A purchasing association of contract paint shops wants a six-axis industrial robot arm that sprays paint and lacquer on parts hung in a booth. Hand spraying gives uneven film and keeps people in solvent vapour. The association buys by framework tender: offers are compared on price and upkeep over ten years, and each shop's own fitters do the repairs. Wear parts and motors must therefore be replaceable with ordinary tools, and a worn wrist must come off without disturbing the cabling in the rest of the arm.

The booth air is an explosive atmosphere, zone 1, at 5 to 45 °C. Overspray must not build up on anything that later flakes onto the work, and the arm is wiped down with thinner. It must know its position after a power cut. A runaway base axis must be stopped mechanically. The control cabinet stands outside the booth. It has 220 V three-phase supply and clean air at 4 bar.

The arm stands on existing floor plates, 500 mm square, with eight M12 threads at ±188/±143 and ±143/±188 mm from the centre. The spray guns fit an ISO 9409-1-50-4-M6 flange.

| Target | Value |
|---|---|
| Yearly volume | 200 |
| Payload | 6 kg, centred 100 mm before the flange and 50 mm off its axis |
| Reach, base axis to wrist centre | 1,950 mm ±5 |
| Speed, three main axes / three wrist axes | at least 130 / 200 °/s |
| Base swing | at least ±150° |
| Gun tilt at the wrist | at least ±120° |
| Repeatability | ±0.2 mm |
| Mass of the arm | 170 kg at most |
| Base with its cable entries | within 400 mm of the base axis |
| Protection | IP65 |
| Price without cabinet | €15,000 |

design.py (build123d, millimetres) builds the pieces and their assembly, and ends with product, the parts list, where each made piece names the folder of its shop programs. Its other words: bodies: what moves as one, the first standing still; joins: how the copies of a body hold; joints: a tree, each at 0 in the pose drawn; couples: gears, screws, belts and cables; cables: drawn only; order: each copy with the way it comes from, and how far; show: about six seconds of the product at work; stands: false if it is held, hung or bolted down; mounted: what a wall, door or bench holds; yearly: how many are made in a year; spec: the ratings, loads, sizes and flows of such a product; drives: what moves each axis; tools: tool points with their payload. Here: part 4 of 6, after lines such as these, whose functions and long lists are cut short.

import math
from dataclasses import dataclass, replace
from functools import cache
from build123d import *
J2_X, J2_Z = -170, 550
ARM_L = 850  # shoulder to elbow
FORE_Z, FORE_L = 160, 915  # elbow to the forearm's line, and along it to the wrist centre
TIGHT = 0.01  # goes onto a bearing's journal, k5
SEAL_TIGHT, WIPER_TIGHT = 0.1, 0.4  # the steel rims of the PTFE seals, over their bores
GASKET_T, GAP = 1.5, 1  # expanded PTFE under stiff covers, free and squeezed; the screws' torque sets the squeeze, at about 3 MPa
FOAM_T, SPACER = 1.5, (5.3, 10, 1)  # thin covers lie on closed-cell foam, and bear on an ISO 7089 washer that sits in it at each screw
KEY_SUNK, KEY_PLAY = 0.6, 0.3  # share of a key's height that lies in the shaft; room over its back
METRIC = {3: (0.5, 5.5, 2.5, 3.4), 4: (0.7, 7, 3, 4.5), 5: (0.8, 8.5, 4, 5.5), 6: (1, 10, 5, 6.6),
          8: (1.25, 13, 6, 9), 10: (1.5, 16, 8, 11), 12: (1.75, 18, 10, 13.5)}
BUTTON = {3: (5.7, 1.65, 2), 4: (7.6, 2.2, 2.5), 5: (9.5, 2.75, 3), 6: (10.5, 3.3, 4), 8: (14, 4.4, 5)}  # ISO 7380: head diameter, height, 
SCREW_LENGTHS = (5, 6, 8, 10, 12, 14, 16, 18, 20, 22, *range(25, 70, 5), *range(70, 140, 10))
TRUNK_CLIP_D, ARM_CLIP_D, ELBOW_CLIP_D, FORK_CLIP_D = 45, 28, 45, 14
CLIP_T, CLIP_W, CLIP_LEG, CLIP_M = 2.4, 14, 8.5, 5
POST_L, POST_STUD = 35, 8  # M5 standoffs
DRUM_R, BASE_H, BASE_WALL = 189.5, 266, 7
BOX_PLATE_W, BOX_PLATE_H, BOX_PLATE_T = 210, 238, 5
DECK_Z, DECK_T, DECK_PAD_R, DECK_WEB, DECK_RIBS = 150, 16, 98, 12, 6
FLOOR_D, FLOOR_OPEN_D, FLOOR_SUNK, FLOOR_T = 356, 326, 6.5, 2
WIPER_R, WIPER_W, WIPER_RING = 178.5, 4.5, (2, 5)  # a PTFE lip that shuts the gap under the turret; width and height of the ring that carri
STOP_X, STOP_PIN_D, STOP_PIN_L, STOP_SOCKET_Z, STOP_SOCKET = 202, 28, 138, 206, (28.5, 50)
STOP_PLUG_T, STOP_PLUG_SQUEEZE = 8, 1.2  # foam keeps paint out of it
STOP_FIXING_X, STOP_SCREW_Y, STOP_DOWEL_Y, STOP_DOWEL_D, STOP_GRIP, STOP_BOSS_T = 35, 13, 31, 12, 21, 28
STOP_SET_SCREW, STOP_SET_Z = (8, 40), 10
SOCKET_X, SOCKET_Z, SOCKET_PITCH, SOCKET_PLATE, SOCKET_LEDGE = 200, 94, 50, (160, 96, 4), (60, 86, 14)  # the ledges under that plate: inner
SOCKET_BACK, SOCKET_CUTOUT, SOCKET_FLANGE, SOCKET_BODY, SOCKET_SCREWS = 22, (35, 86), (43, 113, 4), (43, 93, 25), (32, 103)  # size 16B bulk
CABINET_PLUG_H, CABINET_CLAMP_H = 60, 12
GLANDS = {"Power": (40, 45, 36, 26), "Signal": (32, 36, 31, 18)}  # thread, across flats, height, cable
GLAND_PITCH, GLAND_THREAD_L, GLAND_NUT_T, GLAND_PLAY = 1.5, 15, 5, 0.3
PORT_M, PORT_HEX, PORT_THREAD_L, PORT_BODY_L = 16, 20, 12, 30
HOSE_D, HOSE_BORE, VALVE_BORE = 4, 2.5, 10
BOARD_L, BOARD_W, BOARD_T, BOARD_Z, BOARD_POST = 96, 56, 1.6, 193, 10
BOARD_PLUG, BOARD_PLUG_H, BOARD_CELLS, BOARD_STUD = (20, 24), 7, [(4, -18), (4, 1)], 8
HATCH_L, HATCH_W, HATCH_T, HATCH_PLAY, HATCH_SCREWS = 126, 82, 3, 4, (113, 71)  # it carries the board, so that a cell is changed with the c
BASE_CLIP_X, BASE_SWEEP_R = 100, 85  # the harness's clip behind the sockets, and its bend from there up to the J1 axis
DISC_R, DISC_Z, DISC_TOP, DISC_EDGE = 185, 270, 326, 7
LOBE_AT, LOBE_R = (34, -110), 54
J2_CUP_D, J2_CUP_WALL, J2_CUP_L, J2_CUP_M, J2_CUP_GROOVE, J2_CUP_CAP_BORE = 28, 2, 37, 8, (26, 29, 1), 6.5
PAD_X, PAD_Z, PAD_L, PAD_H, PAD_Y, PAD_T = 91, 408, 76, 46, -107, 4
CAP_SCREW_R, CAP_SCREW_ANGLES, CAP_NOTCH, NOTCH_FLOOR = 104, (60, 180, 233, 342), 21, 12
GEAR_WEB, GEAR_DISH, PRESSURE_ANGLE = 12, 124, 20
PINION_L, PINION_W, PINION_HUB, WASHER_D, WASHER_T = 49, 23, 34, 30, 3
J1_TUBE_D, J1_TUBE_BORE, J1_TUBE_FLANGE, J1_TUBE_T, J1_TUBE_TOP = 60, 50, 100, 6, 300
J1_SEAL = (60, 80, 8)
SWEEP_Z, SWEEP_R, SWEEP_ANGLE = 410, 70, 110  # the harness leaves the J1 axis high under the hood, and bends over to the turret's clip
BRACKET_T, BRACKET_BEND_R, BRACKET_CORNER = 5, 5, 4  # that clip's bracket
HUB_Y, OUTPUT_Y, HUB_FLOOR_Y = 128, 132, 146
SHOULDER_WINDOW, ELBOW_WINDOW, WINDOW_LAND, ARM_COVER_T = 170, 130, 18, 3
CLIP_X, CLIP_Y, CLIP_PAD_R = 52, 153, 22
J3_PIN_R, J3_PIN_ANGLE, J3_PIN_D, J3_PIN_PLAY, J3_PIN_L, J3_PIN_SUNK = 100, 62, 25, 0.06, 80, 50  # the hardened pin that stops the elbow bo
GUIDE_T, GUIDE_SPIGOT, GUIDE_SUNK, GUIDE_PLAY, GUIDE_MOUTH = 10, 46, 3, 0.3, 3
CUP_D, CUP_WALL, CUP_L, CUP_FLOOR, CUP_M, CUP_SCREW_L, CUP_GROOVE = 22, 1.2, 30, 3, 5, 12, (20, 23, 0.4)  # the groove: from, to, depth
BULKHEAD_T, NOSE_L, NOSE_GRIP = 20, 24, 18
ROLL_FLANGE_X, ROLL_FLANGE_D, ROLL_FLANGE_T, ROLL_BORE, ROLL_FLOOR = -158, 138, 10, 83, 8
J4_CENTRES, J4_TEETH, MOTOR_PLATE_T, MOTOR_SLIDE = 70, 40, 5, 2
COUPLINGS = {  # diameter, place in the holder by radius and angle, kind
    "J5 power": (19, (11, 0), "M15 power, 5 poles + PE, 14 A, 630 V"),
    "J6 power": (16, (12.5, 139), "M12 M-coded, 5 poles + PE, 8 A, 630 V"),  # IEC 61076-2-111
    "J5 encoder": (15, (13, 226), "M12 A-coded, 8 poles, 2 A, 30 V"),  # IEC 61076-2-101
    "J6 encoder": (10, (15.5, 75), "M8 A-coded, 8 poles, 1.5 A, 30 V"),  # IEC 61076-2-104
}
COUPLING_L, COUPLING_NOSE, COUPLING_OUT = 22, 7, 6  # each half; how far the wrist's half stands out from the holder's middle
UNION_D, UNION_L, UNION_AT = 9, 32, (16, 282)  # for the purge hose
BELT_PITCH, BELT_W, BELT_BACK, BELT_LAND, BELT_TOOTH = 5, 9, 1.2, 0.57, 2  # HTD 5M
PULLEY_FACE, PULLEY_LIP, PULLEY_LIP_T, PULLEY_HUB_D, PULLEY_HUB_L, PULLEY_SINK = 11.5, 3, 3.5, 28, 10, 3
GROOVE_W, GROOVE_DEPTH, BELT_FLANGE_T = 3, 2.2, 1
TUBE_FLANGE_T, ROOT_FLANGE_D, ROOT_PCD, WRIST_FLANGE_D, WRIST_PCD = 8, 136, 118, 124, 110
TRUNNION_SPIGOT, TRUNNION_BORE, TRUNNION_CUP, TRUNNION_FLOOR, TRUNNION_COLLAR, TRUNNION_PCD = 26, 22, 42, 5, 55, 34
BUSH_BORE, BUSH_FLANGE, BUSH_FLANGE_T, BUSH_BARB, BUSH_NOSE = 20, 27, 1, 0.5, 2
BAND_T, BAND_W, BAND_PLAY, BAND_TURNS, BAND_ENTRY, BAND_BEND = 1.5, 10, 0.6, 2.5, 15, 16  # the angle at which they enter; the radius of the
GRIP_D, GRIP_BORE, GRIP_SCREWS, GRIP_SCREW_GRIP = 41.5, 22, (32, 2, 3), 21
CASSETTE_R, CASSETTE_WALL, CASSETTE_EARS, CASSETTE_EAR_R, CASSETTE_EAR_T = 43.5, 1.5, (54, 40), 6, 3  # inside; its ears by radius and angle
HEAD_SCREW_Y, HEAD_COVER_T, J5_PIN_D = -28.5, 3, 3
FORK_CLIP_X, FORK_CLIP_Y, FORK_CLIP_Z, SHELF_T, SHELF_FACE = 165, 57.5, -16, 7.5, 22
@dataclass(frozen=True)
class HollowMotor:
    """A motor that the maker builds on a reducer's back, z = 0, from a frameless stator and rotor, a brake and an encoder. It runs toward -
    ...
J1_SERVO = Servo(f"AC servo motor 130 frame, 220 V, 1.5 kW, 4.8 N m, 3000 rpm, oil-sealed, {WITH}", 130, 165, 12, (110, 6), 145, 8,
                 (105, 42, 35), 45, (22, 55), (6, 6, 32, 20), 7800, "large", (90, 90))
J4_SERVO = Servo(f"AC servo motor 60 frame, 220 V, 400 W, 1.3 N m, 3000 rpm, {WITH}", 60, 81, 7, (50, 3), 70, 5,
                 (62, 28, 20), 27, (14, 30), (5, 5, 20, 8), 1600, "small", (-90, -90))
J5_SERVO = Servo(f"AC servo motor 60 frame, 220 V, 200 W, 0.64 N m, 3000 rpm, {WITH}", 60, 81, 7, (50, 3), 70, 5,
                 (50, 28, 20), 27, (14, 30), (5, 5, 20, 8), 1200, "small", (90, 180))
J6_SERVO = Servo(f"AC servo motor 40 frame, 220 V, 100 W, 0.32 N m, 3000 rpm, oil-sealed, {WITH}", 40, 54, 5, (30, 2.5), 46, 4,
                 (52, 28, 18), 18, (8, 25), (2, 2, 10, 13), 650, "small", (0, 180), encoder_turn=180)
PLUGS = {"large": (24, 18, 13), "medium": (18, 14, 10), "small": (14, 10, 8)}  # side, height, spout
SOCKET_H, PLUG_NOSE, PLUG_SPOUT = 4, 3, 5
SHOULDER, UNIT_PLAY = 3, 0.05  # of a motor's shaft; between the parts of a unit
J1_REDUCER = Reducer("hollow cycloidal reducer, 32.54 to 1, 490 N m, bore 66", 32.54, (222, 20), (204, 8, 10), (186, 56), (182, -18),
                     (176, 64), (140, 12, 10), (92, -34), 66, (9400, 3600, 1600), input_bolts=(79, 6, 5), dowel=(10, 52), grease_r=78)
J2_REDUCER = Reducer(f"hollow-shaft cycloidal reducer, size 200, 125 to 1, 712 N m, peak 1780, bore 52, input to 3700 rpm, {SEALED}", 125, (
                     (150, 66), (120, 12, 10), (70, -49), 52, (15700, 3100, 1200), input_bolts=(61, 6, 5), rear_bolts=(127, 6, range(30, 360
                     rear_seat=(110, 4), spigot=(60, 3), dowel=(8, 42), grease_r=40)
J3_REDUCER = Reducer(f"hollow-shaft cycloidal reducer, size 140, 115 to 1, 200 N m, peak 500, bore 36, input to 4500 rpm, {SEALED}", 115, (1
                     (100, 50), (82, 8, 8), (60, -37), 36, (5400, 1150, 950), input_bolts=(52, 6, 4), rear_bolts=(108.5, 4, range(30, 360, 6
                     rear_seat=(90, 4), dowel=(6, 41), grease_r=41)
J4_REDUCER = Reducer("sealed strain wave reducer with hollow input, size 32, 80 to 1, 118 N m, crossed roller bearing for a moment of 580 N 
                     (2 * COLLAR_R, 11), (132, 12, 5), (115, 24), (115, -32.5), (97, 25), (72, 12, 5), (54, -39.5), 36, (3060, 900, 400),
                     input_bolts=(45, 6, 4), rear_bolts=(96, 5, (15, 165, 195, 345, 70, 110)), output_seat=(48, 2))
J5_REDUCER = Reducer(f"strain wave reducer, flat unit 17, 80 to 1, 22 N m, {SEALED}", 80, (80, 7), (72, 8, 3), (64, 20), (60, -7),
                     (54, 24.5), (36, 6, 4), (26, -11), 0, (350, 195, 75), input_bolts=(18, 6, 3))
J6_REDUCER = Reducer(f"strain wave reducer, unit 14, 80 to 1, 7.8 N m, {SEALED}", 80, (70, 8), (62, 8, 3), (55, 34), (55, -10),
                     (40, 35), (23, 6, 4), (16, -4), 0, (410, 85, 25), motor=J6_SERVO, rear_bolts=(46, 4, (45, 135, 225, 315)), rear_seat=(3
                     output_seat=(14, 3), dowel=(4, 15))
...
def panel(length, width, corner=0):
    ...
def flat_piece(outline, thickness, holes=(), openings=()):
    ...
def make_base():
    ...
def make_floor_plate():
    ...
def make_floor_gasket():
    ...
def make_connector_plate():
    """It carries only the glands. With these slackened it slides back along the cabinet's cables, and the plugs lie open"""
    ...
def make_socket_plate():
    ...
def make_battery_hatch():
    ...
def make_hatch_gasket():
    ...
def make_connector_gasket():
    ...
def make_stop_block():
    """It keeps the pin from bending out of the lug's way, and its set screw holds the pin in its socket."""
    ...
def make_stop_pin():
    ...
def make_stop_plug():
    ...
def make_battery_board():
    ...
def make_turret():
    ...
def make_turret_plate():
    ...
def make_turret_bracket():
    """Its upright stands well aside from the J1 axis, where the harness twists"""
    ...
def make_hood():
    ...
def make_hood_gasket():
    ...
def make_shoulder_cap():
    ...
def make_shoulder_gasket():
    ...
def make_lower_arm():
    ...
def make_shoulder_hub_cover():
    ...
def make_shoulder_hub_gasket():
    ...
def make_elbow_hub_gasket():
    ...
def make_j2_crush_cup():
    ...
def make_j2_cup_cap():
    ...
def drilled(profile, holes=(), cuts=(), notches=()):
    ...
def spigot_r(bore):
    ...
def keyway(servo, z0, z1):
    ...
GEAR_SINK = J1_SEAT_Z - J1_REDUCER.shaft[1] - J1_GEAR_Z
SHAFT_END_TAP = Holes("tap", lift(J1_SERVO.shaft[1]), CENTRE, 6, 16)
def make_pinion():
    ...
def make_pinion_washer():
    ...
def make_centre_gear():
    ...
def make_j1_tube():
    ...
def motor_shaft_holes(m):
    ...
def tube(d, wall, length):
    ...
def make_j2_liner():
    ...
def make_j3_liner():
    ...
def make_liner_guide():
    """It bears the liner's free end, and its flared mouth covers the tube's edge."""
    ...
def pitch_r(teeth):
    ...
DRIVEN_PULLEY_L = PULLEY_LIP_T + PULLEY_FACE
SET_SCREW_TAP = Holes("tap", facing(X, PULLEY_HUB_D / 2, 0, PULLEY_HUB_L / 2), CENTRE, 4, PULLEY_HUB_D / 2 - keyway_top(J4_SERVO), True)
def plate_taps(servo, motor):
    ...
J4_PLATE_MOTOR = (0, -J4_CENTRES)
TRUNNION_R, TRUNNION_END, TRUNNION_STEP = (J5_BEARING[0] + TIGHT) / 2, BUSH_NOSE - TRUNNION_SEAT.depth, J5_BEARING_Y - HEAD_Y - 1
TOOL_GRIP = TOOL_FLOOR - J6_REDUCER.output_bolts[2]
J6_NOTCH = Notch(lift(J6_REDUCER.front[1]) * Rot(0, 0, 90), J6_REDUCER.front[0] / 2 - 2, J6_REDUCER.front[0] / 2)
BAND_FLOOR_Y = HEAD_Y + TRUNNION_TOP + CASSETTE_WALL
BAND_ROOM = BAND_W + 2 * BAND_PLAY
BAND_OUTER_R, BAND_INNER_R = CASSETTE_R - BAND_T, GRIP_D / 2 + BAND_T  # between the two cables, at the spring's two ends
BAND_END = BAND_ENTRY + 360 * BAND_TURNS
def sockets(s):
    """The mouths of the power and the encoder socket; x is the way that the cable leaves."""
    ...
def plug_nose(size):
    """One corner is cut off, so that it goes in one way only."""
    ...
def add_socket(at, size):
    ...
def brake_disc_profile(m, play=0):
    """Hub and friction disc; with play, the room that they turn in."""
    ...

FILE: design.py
def make_hollow_brake(m):
    r, taps = m.brake[0] / 2, brake_taps(m)
    holes = [replace(taps.clearance(m.brake[1]), at=lift(m.brake_z)), taps.seats(m.shield_z + BRAKE_GRIP, METRIC[taps.d][1] + 0.5, m.brake[1] - BRAKE_GRIP)]
    return drilled([(0, m.shield_z), (r, m.shield_z, 0.5), (r, m.brake_z, 0.5), (0, m.brake_z)], holes, [turned(brake_disc_profile(m, UNIT_PLAY))])


def make_brake_disc(m):
    return drilled(brake_disc_profile(m), cuts=[prism(lift(m.shield_z), disc(BRAKE_SEAT / 2) & panel(2 * BRAKE_SEAT, BRAKE_FLATS), m.brake[1])])


def encoder_ring_profile(m, play=0):
    bore, r, front = 0 if play else (TAIL_BEARING[0] + TIGHT + ROTOR_BOND) / 2, ENCODER_RING[0] / 2 + 10 * play, m.back.position.Z - 2
    return [(bore, front - ENCODER_RING[1] - play), (r, front - ENCODER_RING[1] - play), (r, front + play), (bore, front + play)]


def make_encoder_ring(m):
    return turned(encoder_ring_profile(m))


def make_hollow_encoder(m):
    """Its spigot centres it in the bearing's seat in the end shield."""
    r, spigot, bore, front = HOLLOW_ENCODER[0] / 2, spigot_r(TAIL_BEARING[1]), TAIL_BEARING[0] / 2 + 1, m.back.position.Z
    back, taps = front - HOLLOW_ENCODER[1], encoder_taps(m)
    screws = taps.clearance(ENCODER_GRIP), taps.seats(ENCODER_GRIP, 6, HOLLOW_ENCODER[1] - ENCODER_GRIP)
    with BuildPart() as encoder:
        add(turned([(bore, back), (r, back, 0.5), (r, front), (spigot, front), (spigot, front + 2, 0.5), (bore, front + 2)]))
        add(turned(encoder_ring_profile(m, UNIT_PLAY)), mode=Mode.SUBTRACT)
        add_socket(sockets(m)[1], "small")
        cut_holes(seat(guide_taps(m).at, GUIDE_SPIGOT, GUIDE_SUNK), guide_taps(m), *(replace(h, at=taps.at * h.at) for h in screws))
    return encoder.part


def make_power_socket(m):
    """It screws into the end shield, and its head is then turned to suit the cable."""
    side = PLUGS[m.plug][0] - 4
    with BuildPart() as socket:
        extrude(panel(side, side), SOCKET_H)
        add(turned([*shank(m.socket[1], SHIELD_T - 2), (0, 0)]))
        add(prism(lift(SOCKET_H - PLUG_NOSE), plug_nose(m.plug), PLUG_NOSE), mode=Mode.SUBTRACT)
    return socket.part


# ---- Bought reducers: case, output with its bearing, and input
def output_back(u):
    return u.output[1] - 2 * u.output_bolts[2] - 6


def output_profile(u, play=0):
    r, back, bore = u.output[0] / 2 + play, output_back(u) - play, 0 if play else u.bore / 2
    face = u.output[1]
    centre = [(u.spigot[0] / 2, face), (u.spigot[0] / 2, face + u.spigot[1], 0.5), (bore, face + u.spigot[1])] if u.spigot else [(bore, face)]
    return [(bore, back), (r + 3, back), (r + 3, back + 5 + 2 * play), (r, back + 5 + 2 * play), (r, face, 0.5), *centre]


def input_profile(u, play=0):
    r, front, bore = u.shaft[0] / 2 + play, output_back(u) - UNIT_PLAY + play, 0 if play else u.bore / 2
    return [(bore, u.shaft[1] - 30 * play), (r, u.shaft[1] - 30 * play, 0.3), (r, front - 6 - 2 * play), (r + 3, front - 6 - 2 * play), (r + 3, front), (bore, front)]


def make_reducer_case(u):
    rear, flange, front = spigot_r(u.rear[0]), u.flange[0] / 2, u.front[0] / 2
    profile = [(0, u.rear[1]), (rear, u.rear[1], 0.5), (rear, 0), (flange, 0), (flange, u.flange[1], 0.5), (front, u.flange[1]), (front, u.front[1], 0.5), (0, u.front[1])]
    holes = [flange_holes(u), *([rear_taps(u)] if u.rear_bolts else []), *([seat(lift(u.rear[1]) * FLIP, *u.rear_seat)] if u.rear_seat else [])]
    rooms = [turned(output_profile(u, UNIT_PLAY)), turned(input_profile(u, UNIT_PLAY)), prism(lift(u.rear[1]), disc(u.shaft[0] / 2), u.front[1] - u.rear[1])]
    return drilled(profile, holes, rooms, [J6_NOTCH] if u is J6_REDUCER else [])


def make_reducer_output(u):
    face = lift(u.output[1])
    holes = [output_taps(u), *([dowel_hole(face, u.dowel)] if u.dowel else []), *([seat(face, *u.output_seat)] if u.output_seat else [])]
    grease = [Holes("drill", face, ring(2 * u.grease_r, 2), 6, u.output[1] - output_back(u), True)] if u.grease_r else []
    return drilled(output_profile(u), holes + grease)


def make_reducer_input(u):
    if not u.motor:
        return drilled(input_profile(u), [input_taps(u)])
    end = output_back(u) - 6
    return drilled(input_profile(u), [seat(lift(u.shaft[1]) * FLIP, u.motor.shaft[0], end - u.shaft[1])], [keyway(u.motor, u.shaft[1], end)])


# ---- Other bought parts
def make_belt(teeth, centres):
    """Round two like pulleys, the second at +x"""
    r, wrap = pitch_r(teeth), teeth * BELT_PITCH / 2

    def along(s, out):
        side, s = (1, s) if s < centres + wrap else (-1, s - centres - wrap)
        x, y = (s, r + out) if s < centres else polar(r + out, 90 - math.degrees((s - centres) / r), (centres, 0))
        return (x, y) if side > 0 else (centres - x, -y)

    tooth = [(-1.4, 0), (-0.8, BELT_TOOTH - 0.2), (0.8, BELT_TOOTH - 0.2), (1.4, 0)]
    inside = [along((k + 0.5) * BELT_PITCH + s, -BELT_LAND - depth) for k in range(teeth + 2 * centres // BELT_PITCH) for s, depth in tooth]
    with BuildPart() as belt:
        with BuildSketch():
            SlotCenterPoint((centres / 2, 0), (centres, 0), 2 * (r + BELT_BACK))
            Polygon(*inside[::-1], align=None, mode=Mode.SUBTRACT)
        extrude(amount=BELT_W / 2, both=True)
    return belt.part


def make_seal(size):
    """The air side lies on z = 0"""
    r, outer, w = size[0] / 2, size[1] / 2, size[2]
    h = outer - r
    return turned([(r + 0.25 * h, 0), (outer, 0, 0.4), (outer, w, 0.4), (r + 0.75 * h, w), (r + 0.75 * h, 0.3 * w), (r + 0.45 * h, 0.3 * w),
                   (r + 0.45 * h, 0.9 * w), (r + 0.2 * h, 0.9 * w), (r, 0.75 * w), (r, 0.65 * w), (r + 0.25 * h, 0.3 * w)])


def make_ptfe_seal(size):
    """A stainless case with two PTFE lips, stretched over the shaft: one toward the booth, z = 0, and one toward the grease"""
    r, outer, w = size[0] / 2, (size[1] + SEAL_TIGHT) / 2, size[2]
    lip = [(r + 3.5, 0), (r + 3.5, w / 2 - 1), (r + 1.6, w / 2 - 1.4), (r + 0.8, 0.5), (r, 0.5), (r, 1.7), (r + 1, w / 2 - 0.6)]
    return turned([(outer, 0, 0.4), *lip, (r + 2.5, w / 2), *((x, w - z) for x, z in reversed(lip)), (outer, w, 0.4)][::-1])


def make_bearing_ring(size, outer):
    bore, rim, w = size[0] / 2, size[1] / 2, size[2]
    middle, ball = (bore + rim) / 2, (rim - bore) / 4
    land, track = 0.6 * ball, ball
    if outer:
        return turned([(middle + land, 0), (rim, 0, 0.3), (rim, w, 0.3), (middle + land, w), (middle + land, w / 2 + ball), (middle + track, w / 2), (middle + land, w / 2 - ball)])
    return turned([(bore, 0, 0.3), (middle - land, 0), (middle - land, w / 2 - ball), (middle + land - UNIT_PLAY, w / 2 - ball), (middle + track - UNIT_PLAY, w / 2),
                   (middle + land - UNIT_PLAY, w / 2 + ball), (middle - land, w / 2 + ball), (middle - land, w), (bore, w, 0.3)])


def cord_bore(spigot):
    return spigot - 2 * CORD_GROOVE_DEPTH


def make_o_ring(spigot):
    with BuildPart() as o_ring:
        Torus((cord_bore(spigot) + CORD) / 2, CORD / 2)
    return o_ring.part


@cache
def make_washer(size):
    bore, d, t = size
    return tube(d, (d - bore) / 2, t)


def make_cable_bush():
    """Its flange lies on z = 0, and four barbed fingers catch behind the trunnion's spigot"""
    r, catch, end = spigot_r(TRUNNION_BORE), TRUNNION_END - TRUNNION_FLOOR - 0.1, -TRUNNION_FLOOR - TRUNNION_SEAT.depth
    profile = [(BUSH_BORE / 2, end, 0.3), (r - 0.3, end), (r + BUSH_BARB, catch - 0.4), (r + BUSH_BARB, catch), (r, catch), (r, 0),
               (BUSH_FLANGE / 2, 0), (BUSH_FLANGE / 2, BUSH_FLANGE_T), (BUSH_BORE / 2, BUSH_FLANGE_T, 0.6)]
    return drilled(profile, cuts=[prism(lift(end) * Rot(0, 0, turn), panel(BUSH_FLANGE, 2), -end - 2) for turn in (45, 135)])


def hexagon(across):
    with BuildSketch() as outline:
        RegularPolygon(across / 2, 6, major_radius=False)
    return outline.sketch


def shank(m, length):
    return [(0, -length), (m / 2, -length, 0.12 * m), (m / 2, 0)]

def with_socket(profile, top, across, depth):
    return drilled(profile, cuts=[prism(lift(top - depth), hexagon(across), depth)])


@cache
def make_screw(m, length, button):
    if button:
        head, height, key = BUTTON[m]
        return with_socket([*shank(m, length), (head / 2, 0), (head / 2, 0.15 * height), (0.4 * head, 0.6 * height), (0.21 * head, height), (0, height)], height, key, 0.6 * height)
    _, head, key, _ = METRIC[m]
    return with_socket([*shank(m, length), (head / 2, 0), (head / 2, m, 0.08 * m), (0, m)], m, key, 0.55 * m)


@cache
def make_set_screw(m=4, length=5):
    return with_socket([*shank(m, length), (0, 0)], 0, m / 2, 0.6 * m)


@cache
def make_grease_plug():
    return with_socket([*shank(10, 8), (7, 0), (7, 3, 0.3), (0, 3)], 3, 5, 5)


@cache
def make_taper_plug(m):
    return with_socket([*shank(m, 8), (0, 0)], 0, m / 2, 4)


@cache
def make_dowel(d, length):
    return turned([(0, 0), (d / 2, 0, 0.1 * d), (d / 2, length, 0.1 * d), (0, length)])


def post_tap(m, height):
    return Holes("tap", lift(height), CENTRE, m, 2 * m)


@cache
def make_post():
    with BuildPart() as post:
        extrude(hexagon(8), POST_L)
        add(turned([*shank(5, POST_STUD), (0, 0)]))
        cut_holes(post_tap(5, POST_L))
    return post.part


BOARD_POST_TAPS = [Holes("tap", end, CENTRE, 3, BOARD_POST / 2, True) for end in (FLIP, lift(BOARD_POST))]


@cache
def make_board_post():
    return flat_piece(Rot(0, 0, 30) * hexagon(5.5), BOARD_POST, BOARD_POST_TAPS)


@cache
def make_board_stud():
    return turned([(0, 0), (STUD_HOLES.d / 2, 0), (STUD_HOLES.d / 2, BOARD_STUD, 0.36), (0, BOARD_STUD)])


def make_wiper():
    """Its ring is pressed into the base's rim, and its lip leans outward against the turret"""
    r, out, gap, rim, height = WIPER_R, WIPER_R + WIPER_W, DISC_Z - BASE_H, (WIPER_SEAT.d + WIPER_TIGHT) / 2, WIPER_SEAT.depth
    return turned([(r, -height), (rim, -height, 0.4), (rim, 0.5), (r + 1.2, 0.9), (out, gap - 0.4), (out - 0.3, gap + 0.2), (out - 0.9, gap + 0.2), (r, 1.2)])


def fitting(m, length, across, body, bore, tail=0):
    """A thread under a hexagon, and a round body of (diameter, top) on that; a tail goes on from the thread. The bore, (diameter, depth), is from the top"""
    with BuildPart() as part:
        extrude(hexagon(across), 6)
        add(turned([(0, -length), (m / 2, -length, 1), (m / 2, 5), (body[0] / 2, 5), (body[0] / 2, body[1], 1), (0, body[1])]))
        if tail:
            Cylinder(m / 2 - 1.2, tail, align=DOWN)
        add(prism(lift(body[1] - bore[1]), disc(bore[0] / 2), bore[1]), mode=Mode.SUBTRACT)
    return part.part


def make_purge_inlet():
    return fitting(PORT_M, PORT_THREAD_L, PORT_HEX, (14, 20), (HOSE_D, 20 + PORT_THREAD_L))


def make_pressure_switch():
    """Its body lies inside the base, and feels the booth's air through its head."""
    return fitting(PORT_M, PORT_THREAD_L, PORT_HEX, (10, 9), (3, 10), PORT_BODY_L)


def make_purge_valve():
    """Its flap and spark arrestor aren't drawn"""
    return fitting(PORT_M, PORT_THREAD_L, PORT_HEX, (18, 20), (VALVE_BORE, 20 + PORT_BODY_L), PORT_BODY_L)


def make_ex_i_socket():
    return fitting(PORT_M, PORT_THREAD_L, PORT_HEX, (12, 16), (8.3, 9))


def make_gland(name):
    m, across, height, cable_d = GLANDS[name]
    with BuildPart() as gland:
        add(fitting(m, GLAND_THREAD_L, across, (across - 3, height), (cable_d, height + GLAND_THREAD_L)))
        add(prism(lift(height - 20), hexagon(across) - disc(cable_d / 2), 14))
    return gland.part


def make_gland_nut(name):
    m, across, *_ = GLANDS[name]
    return flat_piece(hexagon(across), GLAND_NUT_T, openings=[disc(m / 2)])


def coupling_nose(d):
    """A rib along it is its key."""
    return disc(0.32 * d) + oblong(0, 0.39 * d, -0.06 * d, 0.06 * d)


def make_coupling(name, plug):
    """Each half has its face on z = 0. The socket, toward +z, is on the cabinet's side; their locking rings aren't drawn"""
    d = COUPLINGS[name][0]
    r, end = d / 2, -COUPLING_L if plug else COUPLING_L
    with BuildPart() as half:
        add(turned([(0, 0), (r, 0, 0.5), (r, 0.55 * end, 0.5), (r - 1, 0.55 * end), (r - 1, 0.75 * end), (r - 2, end), (0, end)]))
        add(prism(FLOOR, coupling_nose(d), COUPLING_NOSE), mode=Mode.ADD if plug else Mode.SUBTRACT)
    return half.part


def make_hose_union():
    return turned([(HOSE_D / 2, -UNION_L / 2), (UNION_D / 2, -UNION_L / 2, 1), (UNION_D / 2, UNION_L / 2, 1), (HOSE_D / 2, UNION_L / 2)])


@cache
def make_clip(d):
    """The bundle runs along y"""
    r = clip_height(d)
    with BuildPart() as clip:
        with BuildSketch(Plane.XZ):
            with Locations((0, r)):
                Circle(r)
            Rectangle(clip_screw(d) + 6, CLIP_T, align=Align.MIN)
            with Locations((0, r)):
                Circle(d / 2, mode=Mode.SUBTRACT)
        extrude(amount=CLIP_W / 2, both=True)
        cut_holes(clip_tap(FLOOR, d, 0).clearance(CLIP_T))
    return clip.part


def make_connector():
    """A bulkhead housing with its insert; the wires end at the insert's back"""
    width, length, height = SOCKET_BODY
    insert = panel(SOCKET_CUTOUT[0] - 1, SOCKET_CUTOUT[1] - 2, 3)
    with BuildPart() as connector:
        extrude(panel(*SOCKET_FLANGE[:2], 4), SOCKET_FLANGE[2])
        extrude(panel(width, length, 5), height)
        add(prism(lift(6), panel(width - 5, length - 5, 3), height), mode=Mode.SUBTRACT)
        add(prism(lift(-SOCKET_BACK), insert, SOCKET_BACK + height - 6))
        cut_holes(Holes("drill", lift(SOCKET_FLANGE[2]), grid(*SOCKET_SCREWS), 4.5, SOCKET_FLANGE[2], True),
                  Holes("drill", lift(height - 6), [(x, 9 * y) for x in (-12, -6, 0, 6, 12) for y in (k - 3.5 for k in range(8))], 3, 8))
    return connector.part


def make_cabinet_plug(name):
    """A hood on the housing at z = 0, with the cabinet's cable as far as the gland"""
    (width, length, low), (*_, gland_h, cable_d) = SOCKET_BODY, GLANDS[name]
    top = low + CABINET_PLUG_H
    with BuildPart() as plug:
        add(stacked([(low, panel(width, length, 5)), (top - 25, panel(width, length, 5)), (top, panel(width, length - 35, 5))]))
        add(prism(lift(low - 6), panel(width - 5, length - 5, 3), 6))
        add(prism(lift(top), disc(cable_d / 2 + 5), CABINET_CLAMP_H))
        add(prism(lift(top), disc(cable_d / 2), BOX_PLATE.position.X + BOX_PLATE_T + gland_h - SOCKET_X - SOCKET_PLATE[2] - top))
    return plug.part


EARTH_RING_T, EARTH_BARREL_D, EARTH_BARREL_Z, EARTH_L = 0.8, 4.9, 2.55, 18.3
LOCK_WASHER, PLUG_RING = (4.1, 7.6, 0.9), (10.2, 14, 1)  # DIN 127 B and DIN 7603: bore, outside, thickness
J2_CUP_WASHER = (8.1, 14.8, 2)  # DIN 127 B


@cache
def make_earth_terminal():
    with BuildPart() as terminal:
        extrude(disc(4.25), EARTH_RING_T)
        extrude(oblong(0, 9, -2, 2), EARTH_RING_T)
        add(prism(facing(X, 8, 0, EARTH_BARREL_Z), disc(EARTH_BARREL_D / 2), EARTH_L - 8))
        Hole(2.15)
    return terminal.part


# ---- Where the pieces sit in the product
ON_GASKET, ON_SPACERS = lift(GAP), lift(SPACER[2])
MOTORS = {"J1": (J1_SERVO, J1_MOTOR), "J2": (J2_HOLLOW, J2_MOTOR), "J3": (J3_HOLLOW, ELBOW * J3_MOTOR),
          "J4": (J4_SERVO, ELBOW * J4_MOTOR), "J5": (J5_SERVO, WRIST * J5_MOTOR), "J6": (J6_SERVO, HEAD * J6_MOTOR)}
HOLLOW = {j: m for j, (m, _) in MOTORS.items() if isinstance(m, HollowMotor)}
REDUCERS = {"J1": (J1_REDUCER, J1_UNIT), "J2": (J2_REDUCER, J2_UNIT), "J3": (J3_REDUCER, ELBOW * J3_UNIT),
            "J4": (J4_REDUCER, ELBOW * J4_UNIT), "J5": (J5_REDUCER, WRIST * J5_UNIT), "J6": (J6_REDUCER, HEAD * J6_UNIT)}
MOTOR_AT, UNIT_AT = {j: at for j, (_, at) in MOTORS.items()}, {j: at for j, (_, at) in REDUCERS.items()}
OUTPUT_AT = {**UNIT_AT, "J2": ARM * facing(Y, y=J2_SEAT_Y), "J3": ARM * facing(Y, 0, J3_SEAT_Y, ARM_L), "J5": HEAD * J5_UNIT}
INPUT_AT = {**UNIT_AT, "J6": UNIT_AT["J6"] * Rot(0, 0, -90)}
PLUG_AT = {j: [at * socket for socket in sockets(servo)] for j, (servo, at) in MOTORS.items()}
CONNECTORS = [SOCKET_SEAT * lift(SOCKET_PLATE[2]) * place for place in SOCKETS]
GLAND_AT = {name: BOX_PLATE * Pos(*spot) for name, spot in GLAND_SPOTS.items()}
EX_I_SOCKET, PURGE_INLET, PURGE_VALVE, PRESSURE_SWITCH = PORT_TAPS.places()
BOARD_POSTS = [HATCH * FLIP * Pos(x, y) for x, y in BOARD_HOLES]
BASE_EARTH, ARM_EARTH, BASE_POST = BASE_EARTH_TAP.at, ARM * ARM_EARTH_TAP.at, BASE_POST_TAP.places()[0]
ELBOW_BRACKET_AT, CUPS = ELBOW * J4_PLATE, [ELBOW * tap.at for tap in CUP_TAPS]
COUPLING_AT = {name: ELBOW_BRACKET_AT * Pos(*spot, ELBOW_BRACKET.clip_z + COUPLING_OUT) for name, (_, spot) in HOLDER_SPOTS.items()}
GREASE_PLUGS = {"J1": J1_GREASE.places(), "J2": [ARM * p for p in SHOULDER_HUB.grease.places()], "J3": [ARM * p for p in ELBOW_HUB.grease.places()]}
J4_POSTS = [UNIT_AT["J4"] * p for p in rear_taps(J4_REDUCER).places()]
NOSE, ROOT_FLANGE, WRIST_FLANGE = ELBOW * NOSE_SEAT, ELBOW * ROLL_FACE, WRIST * FORK_ROOT
J4_BELT = ELBOW * J4_PULLEY * lift(BELT_MIDDLE) * Rot(0, 0, -90)
J5_BELT = WRIST * J5_PULLEY * lift(BELT_MIDDLE)


def output_dowel(j, sunk=0):
    unit = REDUCERS[j][0]
    return [OUTPUT_AT[j] * Pos(unit.dowel[1], 0, unit.output[1] - sunk)], unit.dowel[0]


DOWEL_SEATS = {  # the pins' middles, diameter, length
    "J1": (*output_dowel("J1"), 18), "J2": (*output_dowel("J2"), 14), "J3": (*output_dowel("J3"), 10), "J6": (*output_dowel("J6", 0.5), 8),
    "Root": ([ELBOW * ROLL_SHAFT * p for p in ROLL_DOWEL.places()], ROLL_DOWEL.d, 8), "Wrist": ([WRIST * p for p in FORK_DOWEL.places()], FORK_DOWEL.d, 8),
    "Stop": (STOP_DOWEL_HOLES.places(), STOP_DOWEL_D, 24),
    "J3 stop": ([ARM * p for p in J3_PIN_HOLE.places(J3_PIN_L / 2 - J3_PIN_SUNK)], J3_PIN_D, J3_PIN_L)}


def dowels(name):
    places, d, length = DOWEL_SEATS[name]
    return [at * lift(-length / 2) * make_dowel(d, length) for at in places]


def tail_bearing(j):
    return MOTOR_AT[j] * lift(HOLLOW[j].shield_z - TAIL_FLOAT - TAIL_BEARING[2])


def set_screw(pulley):
    return pulley * SET_SCREW_TAP.at * lift(5 - KEY_PLAY - SET_SCREW_TAP.depth)


@dataclass(frozen=True)
class Screws:
    """Screws that pass a grip and go into the taps of the piece at a frame. Cap screws are of class 12.9, button heads of 10.9."""
    body: str
    frame: Location
    taps: Holes
    grip: float
    button: bool = False
    finish: str = "blackened steel"
    deepest: float = 2.2  # diameters that they go in; more where that saves a length

    @property
    def length(self):
        thread = self.taps.depth + (1.5 if self.taps.through else -1.5 * self.taps.pitch)
        return max(length for length in SCREW_LENGTHS if length <= self.grip + min(thread, self.deepest * self.taps.d))

    @property
    def bought(self):
        return f"{'ISO7380' if self.button else 'ISO4762'} M{self.taps.d}x{self.length}"

    def copies(self):
        return [self.frame * place * make_screw(self.taps.d, self.length, self.button) for place in self.taps.places(self.grip)]


def motor_screws(j, body):
    m, at = MOTORS[j]
    return {f"{j} shaft screw": Screws(f"{j} rotor", UNIT_AT[j], input_taps(m.unit), motor_shaft_holes(m).depth),
            f"{j} motor screw": Screws(body, UNIT_AT[j], rear_taps(m.unit), SHIELD_T - m.shield_z),
            f"{j} brake screw": Screws(body, at, brake_taps(m), BRAKE_GRIP),
            f"{j} encoder screw": Screws(body, at, encoder_taps(m), ENCODER_GRIP),
            f"{j} guide screw": Screws(body, at, guide_taps(m), GUIDE_T, True)}


GREEN = "#62d02a paint"
SCREWS = {
    "Floor screw": Screws("base", FLOOR, FLOOR_TAPS, SPACER[2] + FLOOR_T, True),
    "Base clip screw": Screws("base", BASE_POST, post_tap(5, POST_L), CLIP_T),
    "Box screw": Screws("base", FLOOR, BOX_TAPS, GAP + BOX_PLATE_T, True, GREEN),
    "Socket plate screw": Screws("base", FLOOR, SOCKET_PLATE_TAPS, SOCKET_PLATE[2]),
    "Connector screw": Screws("base", SOCKET_SEAT, SOCKET_TAPS, SOCKET_FLANGE[2]),
    "Hatch screw": Screws("base", FLOOR, HATCH_TAPS, GAP + HATCH_T, True, GREEN),
    "Board screw": Screws("base", BOARD, replace(post_tap(3, 0), spots=BOARD_HOLES), BOARD_T, True),
    "Base earth screw": Screws("base", FLOOR, BASE_EARTH_TAP, EARTH_RING_T + LOCK_WASHER[2], True, "zinc steel"),
    "Stop screw": Screws("base", FLOOR, STOP_TAPS, STOP_GRIP),
    "Deck screw": Screws("base", J1_UNIT, output_taps(J1_REDUCER), DECK_T),
    "J1 tube screw": Screws("base", FLOOR, TUBE_TAPS, J1_TUBE_T),
    "Gear screw": Screws("J1 input", J1_UNIT, input_taps(J1_REDUCER), GEAR_WEB - GEAR_SINK),
    # A low head, as it turns over a floor of the turret that stays as cast
    "Pinion screw": Screws("J1 rotor", J1_MOTOR, SHAFT_END_TAP, J1_SERVO.pilot[1] + 2 + PINION_L + WASHER_T - J1_SERVO.shaft[1], True),
    "J1 case screw": Screws("turret", FLOOR, J1_TAPS, J1_REDUCER.flange[1]),
    "J1 motor screw": Screws("turret", FLOOR, J1_MOTOR_TAPS, J1_SERVO.flange_t),
    "Turret bracket screw": Screws("turret", FLOOR, TURRET_BRACKET_TAPS, BRACKET_T),
    "Turret clip screw": Screws("turret", J1_PAD, TURRET_CLIP_TAP, CLIP_T),
    "J2 cup screw": Screws("turret", FLOOR, J2_CUP_TAP, CUP_FLOOR + J2_CUP_WASHER[2], True),
    "J2 case screw": Screws("turret", FLOOR, J2_TAPS, J2_REDUCER.flange[1]),
    **motor_screws("J2", "turret"),
    "Shoulder cap screw": Screws("turret", FLOOR, CAP_TAPS, GAP + NOTCH_FLOOR, finish=GREEN),
    "Hood screw": Screws("turret", FLOOR, HOOD_TAPS, GAP + 10, finish=GREEN),
    "Turret plate screw": Screws("turret", FLOOR, PAD_TAPS, PAD_T, True),
    "Shoulder screw": Screws("arm", OUTPUT_AT["J2"], output_taps(J2_REDUCER), HUB_FLOOR_Y - OUTPUT_Y),
    "Elbow screw": Screws("arm", OUTPUT_AT["J3"], output_taps(J3_REDUCER), HUB_FLOOR_Y - OUTPUT_Y),
    "Shoulder hub cover screw": Screws("arm", ARM, SHOULDER_HUB.taps, ARM_SUNK, True, GREEN),
    "Elbow hub cover screw": Screws("arm", ARM, ELBOW_HUB.taps, ARM_SUNK, True, GREEN),
    "Arm cover screw": Screws("arm", ARM, HAND_TAPS, ARM_SUNK, True, GREEN),
    "Arm clip screw": Screws("arm", ARM, CLIP_TAPS, CLIP_T),
    "Arm earth screw": Screws("arm", ARM, ARM_EARTH_TAP, EARTH_RING_T + LOCK_WASHER[2], True, "zinc steel"),
    "J3 case screw": Screws("elbow", ELBOW, J3_TAPS, J3_REDUCER.flange[1]),
    **motor_screws("J3", "elbow"),
    "Elbow cap screw": Screws("elbow", ELBOW, ELBOW_CAP_TAPS, GAP + NOTCH_FLOOR, finish=GREEN),
    "Lid screw": Screws("elbow", ELBOW, LID_TAPS, GAP + 5, finish=GREEN),
    "Belt cover screw": Screws("elbow", ELBOW, BELT_TAPS, SPACER[2] + ARM_COVER_T, True, GREEN),
    "J4 case screw": Screws("elbow", ELBOW, J4_TAPS, J4_REDUCER.flange[1] + NOSE_GRIP),
    "J4 plate screw": Screws("elbow", ELBOW * J4_PLATE, J4_PLATE_TAPS, MOTOR_PLATE_T),
    "J4 motor screw": Screws("elbow", ELBOW * J4_PLATE, plate_taps(J4_SERVO, J4_PLATE_MOTOR), J4_SERVO.flange_t),
    "Elbow bracket screw": Screws("elbow", ELBOW_BRACKET_AT, ELBOW_BRACKET.foot_taps, ELBOW_BRACKET.t),
    "Elbow clip screw": Screws("elbow", ELBOW_BRACKET_AT, ELBOW_BRACKET.tap, CLIP_T),
    "J4 pulley screw": Screws("J4 input", UNIT_AT["J4"], input_taps(J4_REDUCER), DRIVEN_PULLEY_L - PULLEY_SINK),
    "Roll shaft screw": Screws("forearm", UNIT_AT["J4"], output_taps(J4_REDUCER), ROLL_FLOOR),
    "Root flange screw": Screws("forearm", ELBOW * ROLL_SHAFT, ROLL_TAPS, TUBE_FLANGE_T),
    "Wrist flange screw": Screws("forearm", WRIST, FORK_TAPS, TUBE_FLANGE_T),
    "J5 case screw": Screws("forearm", WRIST, J5_TAPS, J5_REDUCER.flange[1]),
    "J5 plate screw": Screws("forearm", WRIST, LEDGE_TAPS, MOTOR_PLATE_T),
    "J5 motor screw": Screws("forearm", MOTOR_AT["J5"], motor_taps(FLIP, J5_SERVO, MOTOR_PLATE_T), J5_SERVO.flange_t),
    "J5 pulley screw": Screws("J5 input", UNIT_AT["J5"], input_taps(J5_REDUCER), DRIVEN_PULLEY_L - PULLEY_SINK + BELT_FLANGE_T, True),
    "Cassette screw": Screws("forearm", WRIST, CASSETTE_TAPS, CASSETTE_EAR_T, True),
    "Fork clip screw": Screws("forearm", WRIST, FORK_CLIP_TAP, CLIP_T),
    "Near cover screw": Screws("forearm", WRIST, SIDE_TAPS[0], GAP + 6),
    "Far cover screw": Screws("forearm", WRIST, SIDE_TAPS[1], GAP + 6),
    "Head screw": Screws("head", OUTPUT_AT["J5"], output_taps(J5_REDUCER), HEAD_BOLTS.depth),

    "Trunnion screw": Screws("head", HEAD, TRUNNION_TAPS, TRUNNION_FLOOR, deepest=2.5),
    "Grip screw": Screws("head", HEAD * TRUNNION, GRIP_TAPS, GRIP_SCREW_GRIP),
    "J6 case screw": Screws("head", HEAD, J6_TAPS, J6_REDUCER.flange[1]),
    "J6 motor screw": Screws("head", UNIT_AT["J6"], rear_taps(J6_REDUCER), J6_SERVO.flange_t),
    "Head cover screw": Screws("head", HEAD, HEAD_COVER_TAPS, GAP + HEAD_COVER_T, True, GREEN),
    "Tool screw": Screws("flange", UNIT_AT["J6"], output_taps(J6_REDUCER), TOOL_GRIP),
}


# ---- Harness. A corner is (body, point, bend radius)
# It lies in a greased braided sleeve, padded at the clips. Its branches are tied to it and to their motors; they are drawn bare, and cross where they part
# It crosses J1 on the axis, with no loop, so it only twists and its way is as long in every pose. It is clipped untwisted with J1 at zero, and branches only past the turret's clip.
# From grip to grip it has 565 mm for J1's 165 degrees each way, and 700 for J4's 150; the cables are of the kind that bears 360 degrees a metre each way
def corner(body, frame, x, y, z, radius=0):
    return body, (frame * Pos(x, y, z)).position, radius


def in_clip(body, clip, along, radius=0):
    """A corner on a trunk clip's centre line, so far past its middle."""
    return corner(body, clip, 0, -along, clip_height(TRUNK_CLIP_D), radius)


CAP_TURN_Y, LOBE_Z, ARM_RUN_Y, CLIP_RUN_Y = -186, J2_Z + LOBE_AT[1], 174, CLIP_Y + clip_height(ARM_CLIP_D)
ELBOW_TURN_Y, BESIDE_J4_Y, FORK_RUN_Y = -140, -41, FORK_CLIP_Y + clip_height(FORK_CLIP_D)
HEAD_RUN_Y, HOSE_RUN_Y, UNDER_SOCKETS_Z = 24.5, 84, 38
SOCKET_RUN, GATHER_X, BUNDLE_ROLL = 26, 145, 44  # where the cables turn down behind the sockets, and where they gather; how the bundle lies in the base's clip
SWEEP_REACH = SWEEP_R * math.tan(math.radians(SWEEP_ANGLE / 4))
IN_BASE = [*(in_clip("base", BASE_CLIP, BASE_CLIP_X - x) for x in (SOCKET_X, GATHER_X)), in_clip("base", BASE_CLIP, BASE_CLIP_X, BASE_SWEEP_R)]
OVER_J1 = [corner("turret", FLOOR, 0, 0, SWEEP_Z + SWEEP_REACH, SWEEP_R - 1), in_clip("turret", TURRET_CLIP, -CLIP_W / 2 - SWEEP_REACH, SWEEP_R - 1)]
IN_TURRET = [in_clip("turret", TURRET_CLIP, 51, 40), corner("turret", FLOOR, -138, -65, LOBE_Z + 5, 45), corner("turret", FLOOR, -134, CAP_TURN_Y, LOBE_Z, 35),
             corner("turret", FLOOR, J2_X, CAP_TURN_Y, J2_Z, 32)]
IN_ARM = [corner("arm", ARM, 0, ARM_RUN_Y, 0, 30), corner("arm", ARM, CLIP_X, CLIP_RUN_Y, 240, 150), corner("arm", ARM, CLIP_X, CLIP_RUN_Y, 630, 150), corner("arm", ARM, 0, ARM_RUN_Y, ARM_L, 30)]
IN_ELBOW = [corner("elbow", ELBOW, 0, ELBOW_TURN_Y, 0, 27), corner("elbow", ELBOW, 27, ELBOW_TURN_Y, 57, 27), corner("elbow", ELBOW, 27, BESIDE_J4_Y, 57, 25),
            corner("elbow", ELBOW, 55, BESIDE_J4_Y, 108, 60), corner("elbow", ELBOW, 85, -58, FORE_Z, 24), corner("elbow", ELBOW, 85, 0, FORE_Z, 24),
            corner("elbow", ELBOW, 40, 0, FORE_Z), corner("elbow", ELBOW, 0, 0, FORE_Z)]
TRUNK = [*IN_BASE, *OVER_J1, *IN_TURRET, *IN_ARM, *IN_ELBOW]
IN_FORK = [corner("forearm", WRIST, x, y, FORK_CLIP_Z, 22) for x, y in ((250, 0), (204, 0), (204, FORK_RUN_Y), (125, FORK_RUN_Y), (100, FORK_RUN_Y))]


def bundled(trunk, offset, last):
    """The corners of a cable that keeps its place in a bundle, up to the corner last."""
    corners = []
    for before, (body, at, radius), after in zip(trunk, trunk[1:trunk.index(last) + 1], trunk[2:]):
        a, b = (at - before[1]).normalized(), (after[1] - at).normalized()
        mitre, inward = (a + b).normalized(), b - a * a.dot(b)
        own = radius - offset.dot(inward.normalized()) if radius and at != last[1] else 0
        corners.append((body, at + offset - a * (offset.dot(mitre) / a.dot(mitre)), own))
        offset -= mitre * 2 * offset.dot(mitre)
    return corners


def way(frame, along=Z):
    return (frame * Pos(along)).position - frame.position


def cable(d, finish, corners):
    """Corners without a radius of their own are bent at three diameters."""
    through = [[corners[0][0], xyz(corners[0][1]), xyz((corners[1][1] - corners[0][1]).normalized())]]
    for before, (body, at, radius), after in zip(corners, corners[1:], corners[2:]):
        a, b = (at - before[1]).normalized(), (after[1] - at).normalized()
        reach = max(radius, 3.05 * d) * math.tan(math.radians(a.get_angle(b)) / 2)
        through += [[body, xyz(at - a * reach), xyz(a)], [body, xyz(at + b * reach), xyz(b)]]
    return {"d": d, "finish": finish, "through": [*through, [corners[-1][0], xyz(corners[-1][1]), xyz(b)]]}


def from_connector(which, z, run=SOCKET_RUN, across=0):
    return [corner("base", CONNECTORS[which], across, z, -SOCKET_BACK - out) for out in (0, run)]


def in_trunk(place, last):
    return bundled(TRUNK, way(BASE_CLIP * Rot(0, BUNDLE_ROLL, 0), Vector(place[0], 0, -place[1])), last)


def into_plug(joint, which, body, run):
    side, height, _ = PLUGS["small" if which else MOTORS[joint][0].plug]
    return [corner(body, PLUG_AT[joint][which], side / 2 + PLUG_SPOUT + out, 0, height / 2) for out in (run, 0)]


def motor_cable(joint, which, d, place, row, last, tail, body, run):
    """From the power (0) or signal (1) connector, along the trunk and its own tail, straight into the motor's plug."""
    return cable(d, SHEATHS[which], [*from_connector(which, 12 * row - 32, max(SOCKET_RUN, 3.1 * d)), *in_trunk(place, last), *tail, *into_plug(joint, which, body, run)])


def wrist_cables(name, sizes, finish, start, place, tail):
    """Along the trunk to a coupling in the elbow, and from there down the forearm; sizes: the diameter of each part."""
    x, y = (0.4 * v for v in HOLDER_SPOTS[name][1])
    end = COUPLING_L if name in COUPLINGS else UNION_L / 2
    behind, ahead = ([corner("elbow", COUPLING_AT[name], 0, 0, side * (end + out)) for out in (0, 8)] for side in (1, -1))
    forearm = [corner("elbow", ELBOW_BRACKET_AT, x, y, -17), corner("forearm", WRIST, 290, x, y)]
    return cable(sizes[0], finish, [*start, *in_trunk(place, IN_ELBOW[-2]), *behind[::-1]]), cable(sizes[1], finish, [*ahead, *forearm, *tail])


def in_fork(y, z):
    """Round the J5 motor and through the fork's clip."""
    return bundled(IN_FORK, way(WRIST, Vector(0, y, z)), IN_FORK[-2])


def into_head(side):
    """The outer (1) or inner (-1) flat cable: into the cassette, round the drum, along its slot and down the trunnion."""
    out, y, step = side * BAND_T / 2, BAND_FLOOR_Y + BAND_ROOM / 2, 45
    count, middle = round(360 * BAND_TURNS / step), polar(BAND_INNER_R - BAND_BEND, BAND_END)

    def around(body, r, angle, centre=(0, 0), bend=0.85):
        x, z = polar((r + out) / math.cos(math.radians(step / 2)), angle + step / 2, centre)
        return corner(body, WRIST, x, y, z, bend * (r + out))

    (x0, z0), (x1, z1) = polar(32 - out, BAND_ENTRY - 90, polar(BAND_OUTER_R + out, BAND_ENTRY)), polar(BUSH_BORE / 2 - 3 + out, BAND_END + 215)
    radii = [BAND_INNER_R + (BAND_OUTER_R - BAND_INNER_R) * (1 - k / (count - 1)) ** 1.4 for k in range(count)]  # the turns lie closer toward the drum
    return [*in_fork(-2, out), corner("forearm", WRIST, x0, y, z0, 10 - out), *(around("forearm", r, BAND_ENTRY + step * k) for k, r in enumerate(radii)),
            *(around("head", BAND_BEND, BAND_END + step * k, middle, bend) for k, bend in enumerate((0.85, 0.95, 0.95, 0.5))),
            corner("head", WRIST, x1, y, z1), corner("head", WRIST, x1, HEAD_RUN_Y, z1)]


def motor_leads(j, body):
    """From the windings, and from the brake, to the back of the socket in the end shield."""
    m, at = MOTORS[j]
    r, socket = (m.brake[0] + m.stack[0]) / 4, m.shield_z - 2
    return [cable(LEAD_D, "black rubber", [corner(body, at, r, -1, z) for z in (m.stack_end - m.windings[0], m.brake_z, socket)]),
            cable(LEAD_D / 2, "red plastic", [corner(body, at, x, 1.5, z) for x, z in ((m.brake[0] / 2, socket + 10), (r, socket + 10), (r, socket))])]


def behind_port(port, length, run=12):
    return [corner("base", port, 0, 0, -length - out) for out in (0, run)]


def to_earth(body, terminal, run, height):
    """Down from a height over the terminal's seat, and into its barrel."""
    return [corner(body, terminal, EARTH_L + out, 0, z) for out, z in ((run, height), (run, EARTH_BARREL_Z), (0, EARTH_BARREL_Z))]


SHEATHS, ENCODER_D, WRIST_POWER_D, LEAD_D = ("orange plastic", "green plastic"), 5.5, 6, 3
CABLES = [
    motor_cable("J1", 0, 12, (-15.2, 4.5), 4, IN_TURRET[0], [corner("turret", FLOOR, -134, -80, 412)], "turret", 63),
    motor_cable("J1", 1, ENCODER_D, (0, 11), 5, IN_TURRET[1], [corner("turret", FLOOR, 14, -75, 440)], "turret", 63),
    motor_cable("J2", 0, 12, (16.2, 0.5), 3, IN_TURRET[1], [corner("turret", FLOOR, -152, -113, LOBE_Z + 12)], "turret", 30),
    motor_cable("J2", 1, ENCODER_D, (-1.5, -11), 0, IN_TURRET[1], [corner("turret", FLOOR, -143, -145, LOBE_Z + 10)], "turret", 26),
    motor_cable("J3", 0, 9, (7.2, -6.4), 0, IN_ELBOW[0], [corner("elbow", ELBOW, 43.5, ELBOW_TURN_Y, -48)], "elbow", 32),
    motor_cable("J3", 1, ENCODER_D, (-5.6, -5.3), 1, IN_ELBOW[0], [], "elbow", 88),
    *motor_leads("J2", "turret"), *motor_leads("J3", "elbow"),
    motor_cable("J4", 0, 7.5, (6.7, 5.9), 5, IN_ELBOW[2], [], "elbow", 29),
    motor_cable("J4", 1, ENCODER_D, (-5.6, 5.3), 4, IN_ELBOW[2], [], "elbow", 29),
    *wrist_cables("J5 power", (WRIST_POWER_D, WRIST_POWER_D), SHEATHS[0], from_connector(0, -8), (3.1, 0), [corner("forearm", WRIST, 235, -11, 31), *into_plug("J5", 0, "forearm", 19)]),
    *wrist_cables("J5 encoder", (ENCODER_D, ENCODER_D), SHEATHS[1], from_connector(1, 4), (0, 4.9), into_plug("J5", 1, "forearm", 18)),
    *wrist_cables("J6 power", (WRIST_POWER_D, BAND_T), SHEATHS[0], from_connector(0, -20), (-3.1, 0),
                  [*into_head(1), corner("head", HEAD, 48, HEAD_RUN_Y, -2), corner("head", HEAD, 48, 10, 31), *into_plug("J6", 0, "head", 17)]),
    *wrist_cables("J6 encoder", (ENCODER_D, BAND_T), SHEATHS[1], from_connector(1, -8), (0, -4.9),
                  [*into_head(-1), corner("head", HEAD, -32.5, HEAD_RUN_Y, -14), corner("head", HEAD, -32.5, 20.5, -32), *into_plug("J6", 1, "head", 15)]),
    # The purge hose ends on the J5 axis inside the head, which turns round it
    *wrist_cables("Hose", (HOSE_D, HOSE_D), "white plastic", [*behind_port(PURGE_INLET, PORT_THREAD_L, 25), corner("base", FLOOR, 160, 70, UNDER_SOCKETS_Z)], (8.2, 0),
                  [*in_fork(2, 0), *(corner("forearm", WRIST, x, y, 0) for x, y in ((65, HOSE_RUN_Y), (0, HOSE_RUN_Y), (0, HEAD_RUN_Y + 2)))]),
    *(cable(LEAD_D, "blue plastic", [*behind_port(EX_I_SOCKET * Pos(x, 0), PORT_THREAD_L, PORT_BODY_L), *behind_port(port, PORT_BODY_L)[::-1]])
      for x, port in ((2, PRESSURE_SWITCH), (-2, PURGE_VALVE * Pos(0, VALVE_BORE / 2 + 1)))),
    # The battery lead's loop lets the hatch come 150 out, where its plug is in reach
    cable(4, "black rubber", [*from_connector(1, -38, 14), *(corner("base", FLOOR, *at) for at in ((168, 45, UNDER_SOCKETS_Z), (222, 62, UNDER_SOCKETS_Z), (222, 62, 165), (280, -70, 175), (280, -70, 215))),
                              *(corner("base", BOARD, *BOARD_PLUG, BOARD_T + BOARD_PLUG_H + out) for out in (30, 0))]),
    cable(LEAD_D, "yellow plastic", [*from_connector(0, -38, 12, -9), corner("base", FLOOR, 140, 45, 107), *to_earth("base", BASE_EARTH, 17, 27)]),
    cable(LEAD_D, "yellow plastic", [*from_connector(0, 38), *in_trunk((-10.7, -1.5), IN_ARM[0]), *to_earth("arm", ARM_EARTH, 12, 26)]),
]

if __name__ == "__main__":
    assembly = Compound(children=[
        FLOOR * make_base(),  # Base-1
        FLOOR_SEAT * make_floor_gasket(),  # Floor gasket-1
        *[place * make_washer(SPACER) for place in FLOOR_TAPS.places()],  # Floor spacer
        FLOOR_SEAT * ON_SPACERS * make_floor_plate(),  # Floor plate-1
        *[place * make_taper_plug(DECK_PORTS.d) for place in DECK_PORTS.places()],  # Deck plug
        OUTLET_TAP.at * make_taper_plug(OUTLET_TAP.d),  # J1 drain plug-1
        lift(BASE_H) * make_wiper(),  # Rim wiper-1
        BASE_POST * make_post(),  # Base post-1
        BASE_CLIP * make_clip(TRUNK_CLIP_D),  # Base clip-1
        BOX_FACE * make_connector_gasket(),  # Connector gasket-1
        BOX_PLATE * make_connector_plate(),  # Connector plate-1
        GLAND_AT["Power"] * lift(BOX_PLATE_T) * make_gland("Power"),  # Power gland-1
        GLAND_AT["Signal"] * lift(BOX_PLATE_T) * make_gland("Signal"),  # Signal gland-1
        GLAND_AT["Power"] * FLIP * make_gland_nut("Power"),  # Power gland nut-1
        GLAND_AT["Signal"] * FLIP * make_gland_nut("Signal"),  # Signal gland nut-1
        SOCKET_SEAT * make_socket_plate(),  # Socket plate-1
        CONNECTORS[0] * make_connector(),  # Power connector-1
        CONNECTORS[1] * make_connector(),  # Signal connector-1
        CONNECTORS[0] * make_cabinet_plug("Power"),  # Power cabinet plug-1
        CONNECTORS[1] * make_cabinet_plug("Signal"),  # Signal cabinet plug-1
        PURGE_INLET * make_purge_inlet(),  # Purge inlet-1
        PURGE_VALVE * make_purge_valve(),  # Purge valve-1
        PRESSURE_SWITCH * make_pressure_switch(),  # Pressure switch-1
        EX_I_SOCKET * make_ex_i_socket(),  # Ex i socket-1
        HATCH_SEAT * make_hatch_gasket(),  # Hatch gasket-1
        HATCH * make_battery_hatch(),  # Battery hatch-1
        *[place * lift(-HATCH_T) * make_board_stud() for place in BOARD_POSTS],  # Board stud
        *[place * make_board_post() for place in BOARD_POSTS],  # Board post
        BOARD * make_battery_board(),  # Battery board-1
        BASE_EARTH * make_earth_terminal(),  # Base earth terminal-1
        BASE_EARTH * lift(EARTH_RING_T) * make_washer(LOCK_WASHER),  # Base earth washer-1
        *dowels("Stop"),  # Stop dowel
        STOP * make_stop_block(),  # Stop block-1
        STOP_SOCKET_HOLE.places(-STOP_SOCKET[1])[0] * make_stop_pin(),  # Stop pin-1
        STOP * facing(X, STOP_PIN_D / 2 + STOP_SET_SCREW[1], 0, STOP_SET_Z) * make_set_screw(*STOP_SET_SCREW),  # Stop set screw-1
        STOP * lift(-STOP_PLUG_T) * make_stop_plug(),  # Stop plug-1
        DECK_UNDER * make_j1_tube(),  # J1 tube-1
        DECK_UNDER * lift(-DECK_T / 2) * make_o_ring(J1_TUBE_D),  # J1 O-ring-1
        *dowels("J1"),  # J1 dowel

        FLOOR * make_turret(),  # Turret-1
        J1_SEAL_SEAT.at * lift(-J1_SEAL_SEAT.depth) * make_seal(J1_SEAL),  # J1 seal-1
        GEAR * make_centre_gear(),  # Centre gear-1
        PINION * make_pinion(),  # Pinion-1
        PINION * lift(PINION_L) * make_pinion_washer(),  # Pinion washer-1
        *[place * make_washer(PLUG_RING) for place in GREASE_PLUGS["J1"]],  # J1 plug ring
        *[place * lift(PLUG_RING[2]) * make_grease_plug() for place in GREASE_PLUGS["J1"]],  # J1 grease plug
        J1_PAD * make_turret_bracket(),  # Turret bracket-1
        TURRET_CLIP * make_clip(TRUNK_CLIP_D),  # Turret clip-1
        HOOD_SEAT * make_hood_gasket(),  # Hood gasket-1
        HOOD_SEAT * ON_GASKET * make_hood(),  # Hood-1
        CAP_SEAT * make_shoulder_gasket(),  # Shoulder gasket-1
        CAP_SEAT * ON_GASKET * make_shoulder_cap(),  # Shoulder cap-1
        PAD_SEAT * make_turret_plate(),  # Turret plate-1
        J2_CUP_TAP.places()[0] * make_j2_crush_cup(),  # J2 crush cup-1
        J2_CUP_TAP.places(CUP_FLOOR)[0] * make_washer(J2_CUP_WASHER),  # J2 cup lock washer-1
        J2_CUP_TAP.places(J2_CUP_L)[0] * make_j2_cup_cap(),  # J2 cup cap-1
        *[MOTOR_AT[j] * guide_taps(m).at * make_liner_guide() for j, m in HOLLOW.items()],  # Liner guide

        ARM * make_lower_arm(),  # Lower arm-1
        *dowels("J2"),  # J2 dowel
        *dowels("J3"),  # J3 dowel
        *dowels("J3 stop"),  # J3 stop dowel
        ARM * SHOULDER_HUB.floor * FLIP * make_j2_liner(),  # J2 liner-1
        ARM * ELBOW_HUB.floor * FLIP * make_j3_liner(),  # J3 liner-1
        *[place * make_washer(PLUG_RING) for place in GREASE_PLUGS["J2"]],  # J2 plug ring
        *[place * lift(PLUG_RING[2]) * make_grease_plug() for place in GREASE_PLUGS["J2"]],  # J2 grease plug
        *[place * make_washer(PLUG_RING) for place in GREASE_PLUGS["J3"]],  # J3 plug ring
        *[place * lift(PLUG_RING[2]) * make_grease_plug() for place in GREASE_PLUGS["J3"]],  # J3 grease plug
        *[ARM * place * make_clip(ARM_CLIP_D) for place in CLIPS],  # Arm clip
        ARM_EARTH * make_earth_terminal(),  # Arm earth terminal-1
        ARM_EARTH * lift(EARTH_RING_T) * make_washer(LOCK_WASHER),  # Arm earth washer-1
        ARM * SHOULDER_SEAT * make_shoulder_hub_gasket(),  # Shoulder hub gasket-1
        *[ARM * place * make_washer(SPACER) for place in SHOULDER_HUB.taps.places()],  # Shoulder hub spacer
        ARM * SHOULDER_SEAT * ON_SPACERS * make_shoulder_hub_cover(),  # Shoulder hub cover-1
        ARM * ELBOW_SEAT * make_elbow_hub_gasket(),  # Elbow hub gasket-1
        *[ARM * place * make_washer(SPACER) for place in ELBOW_HUB.taps.places()],  # Elbow hub spacer
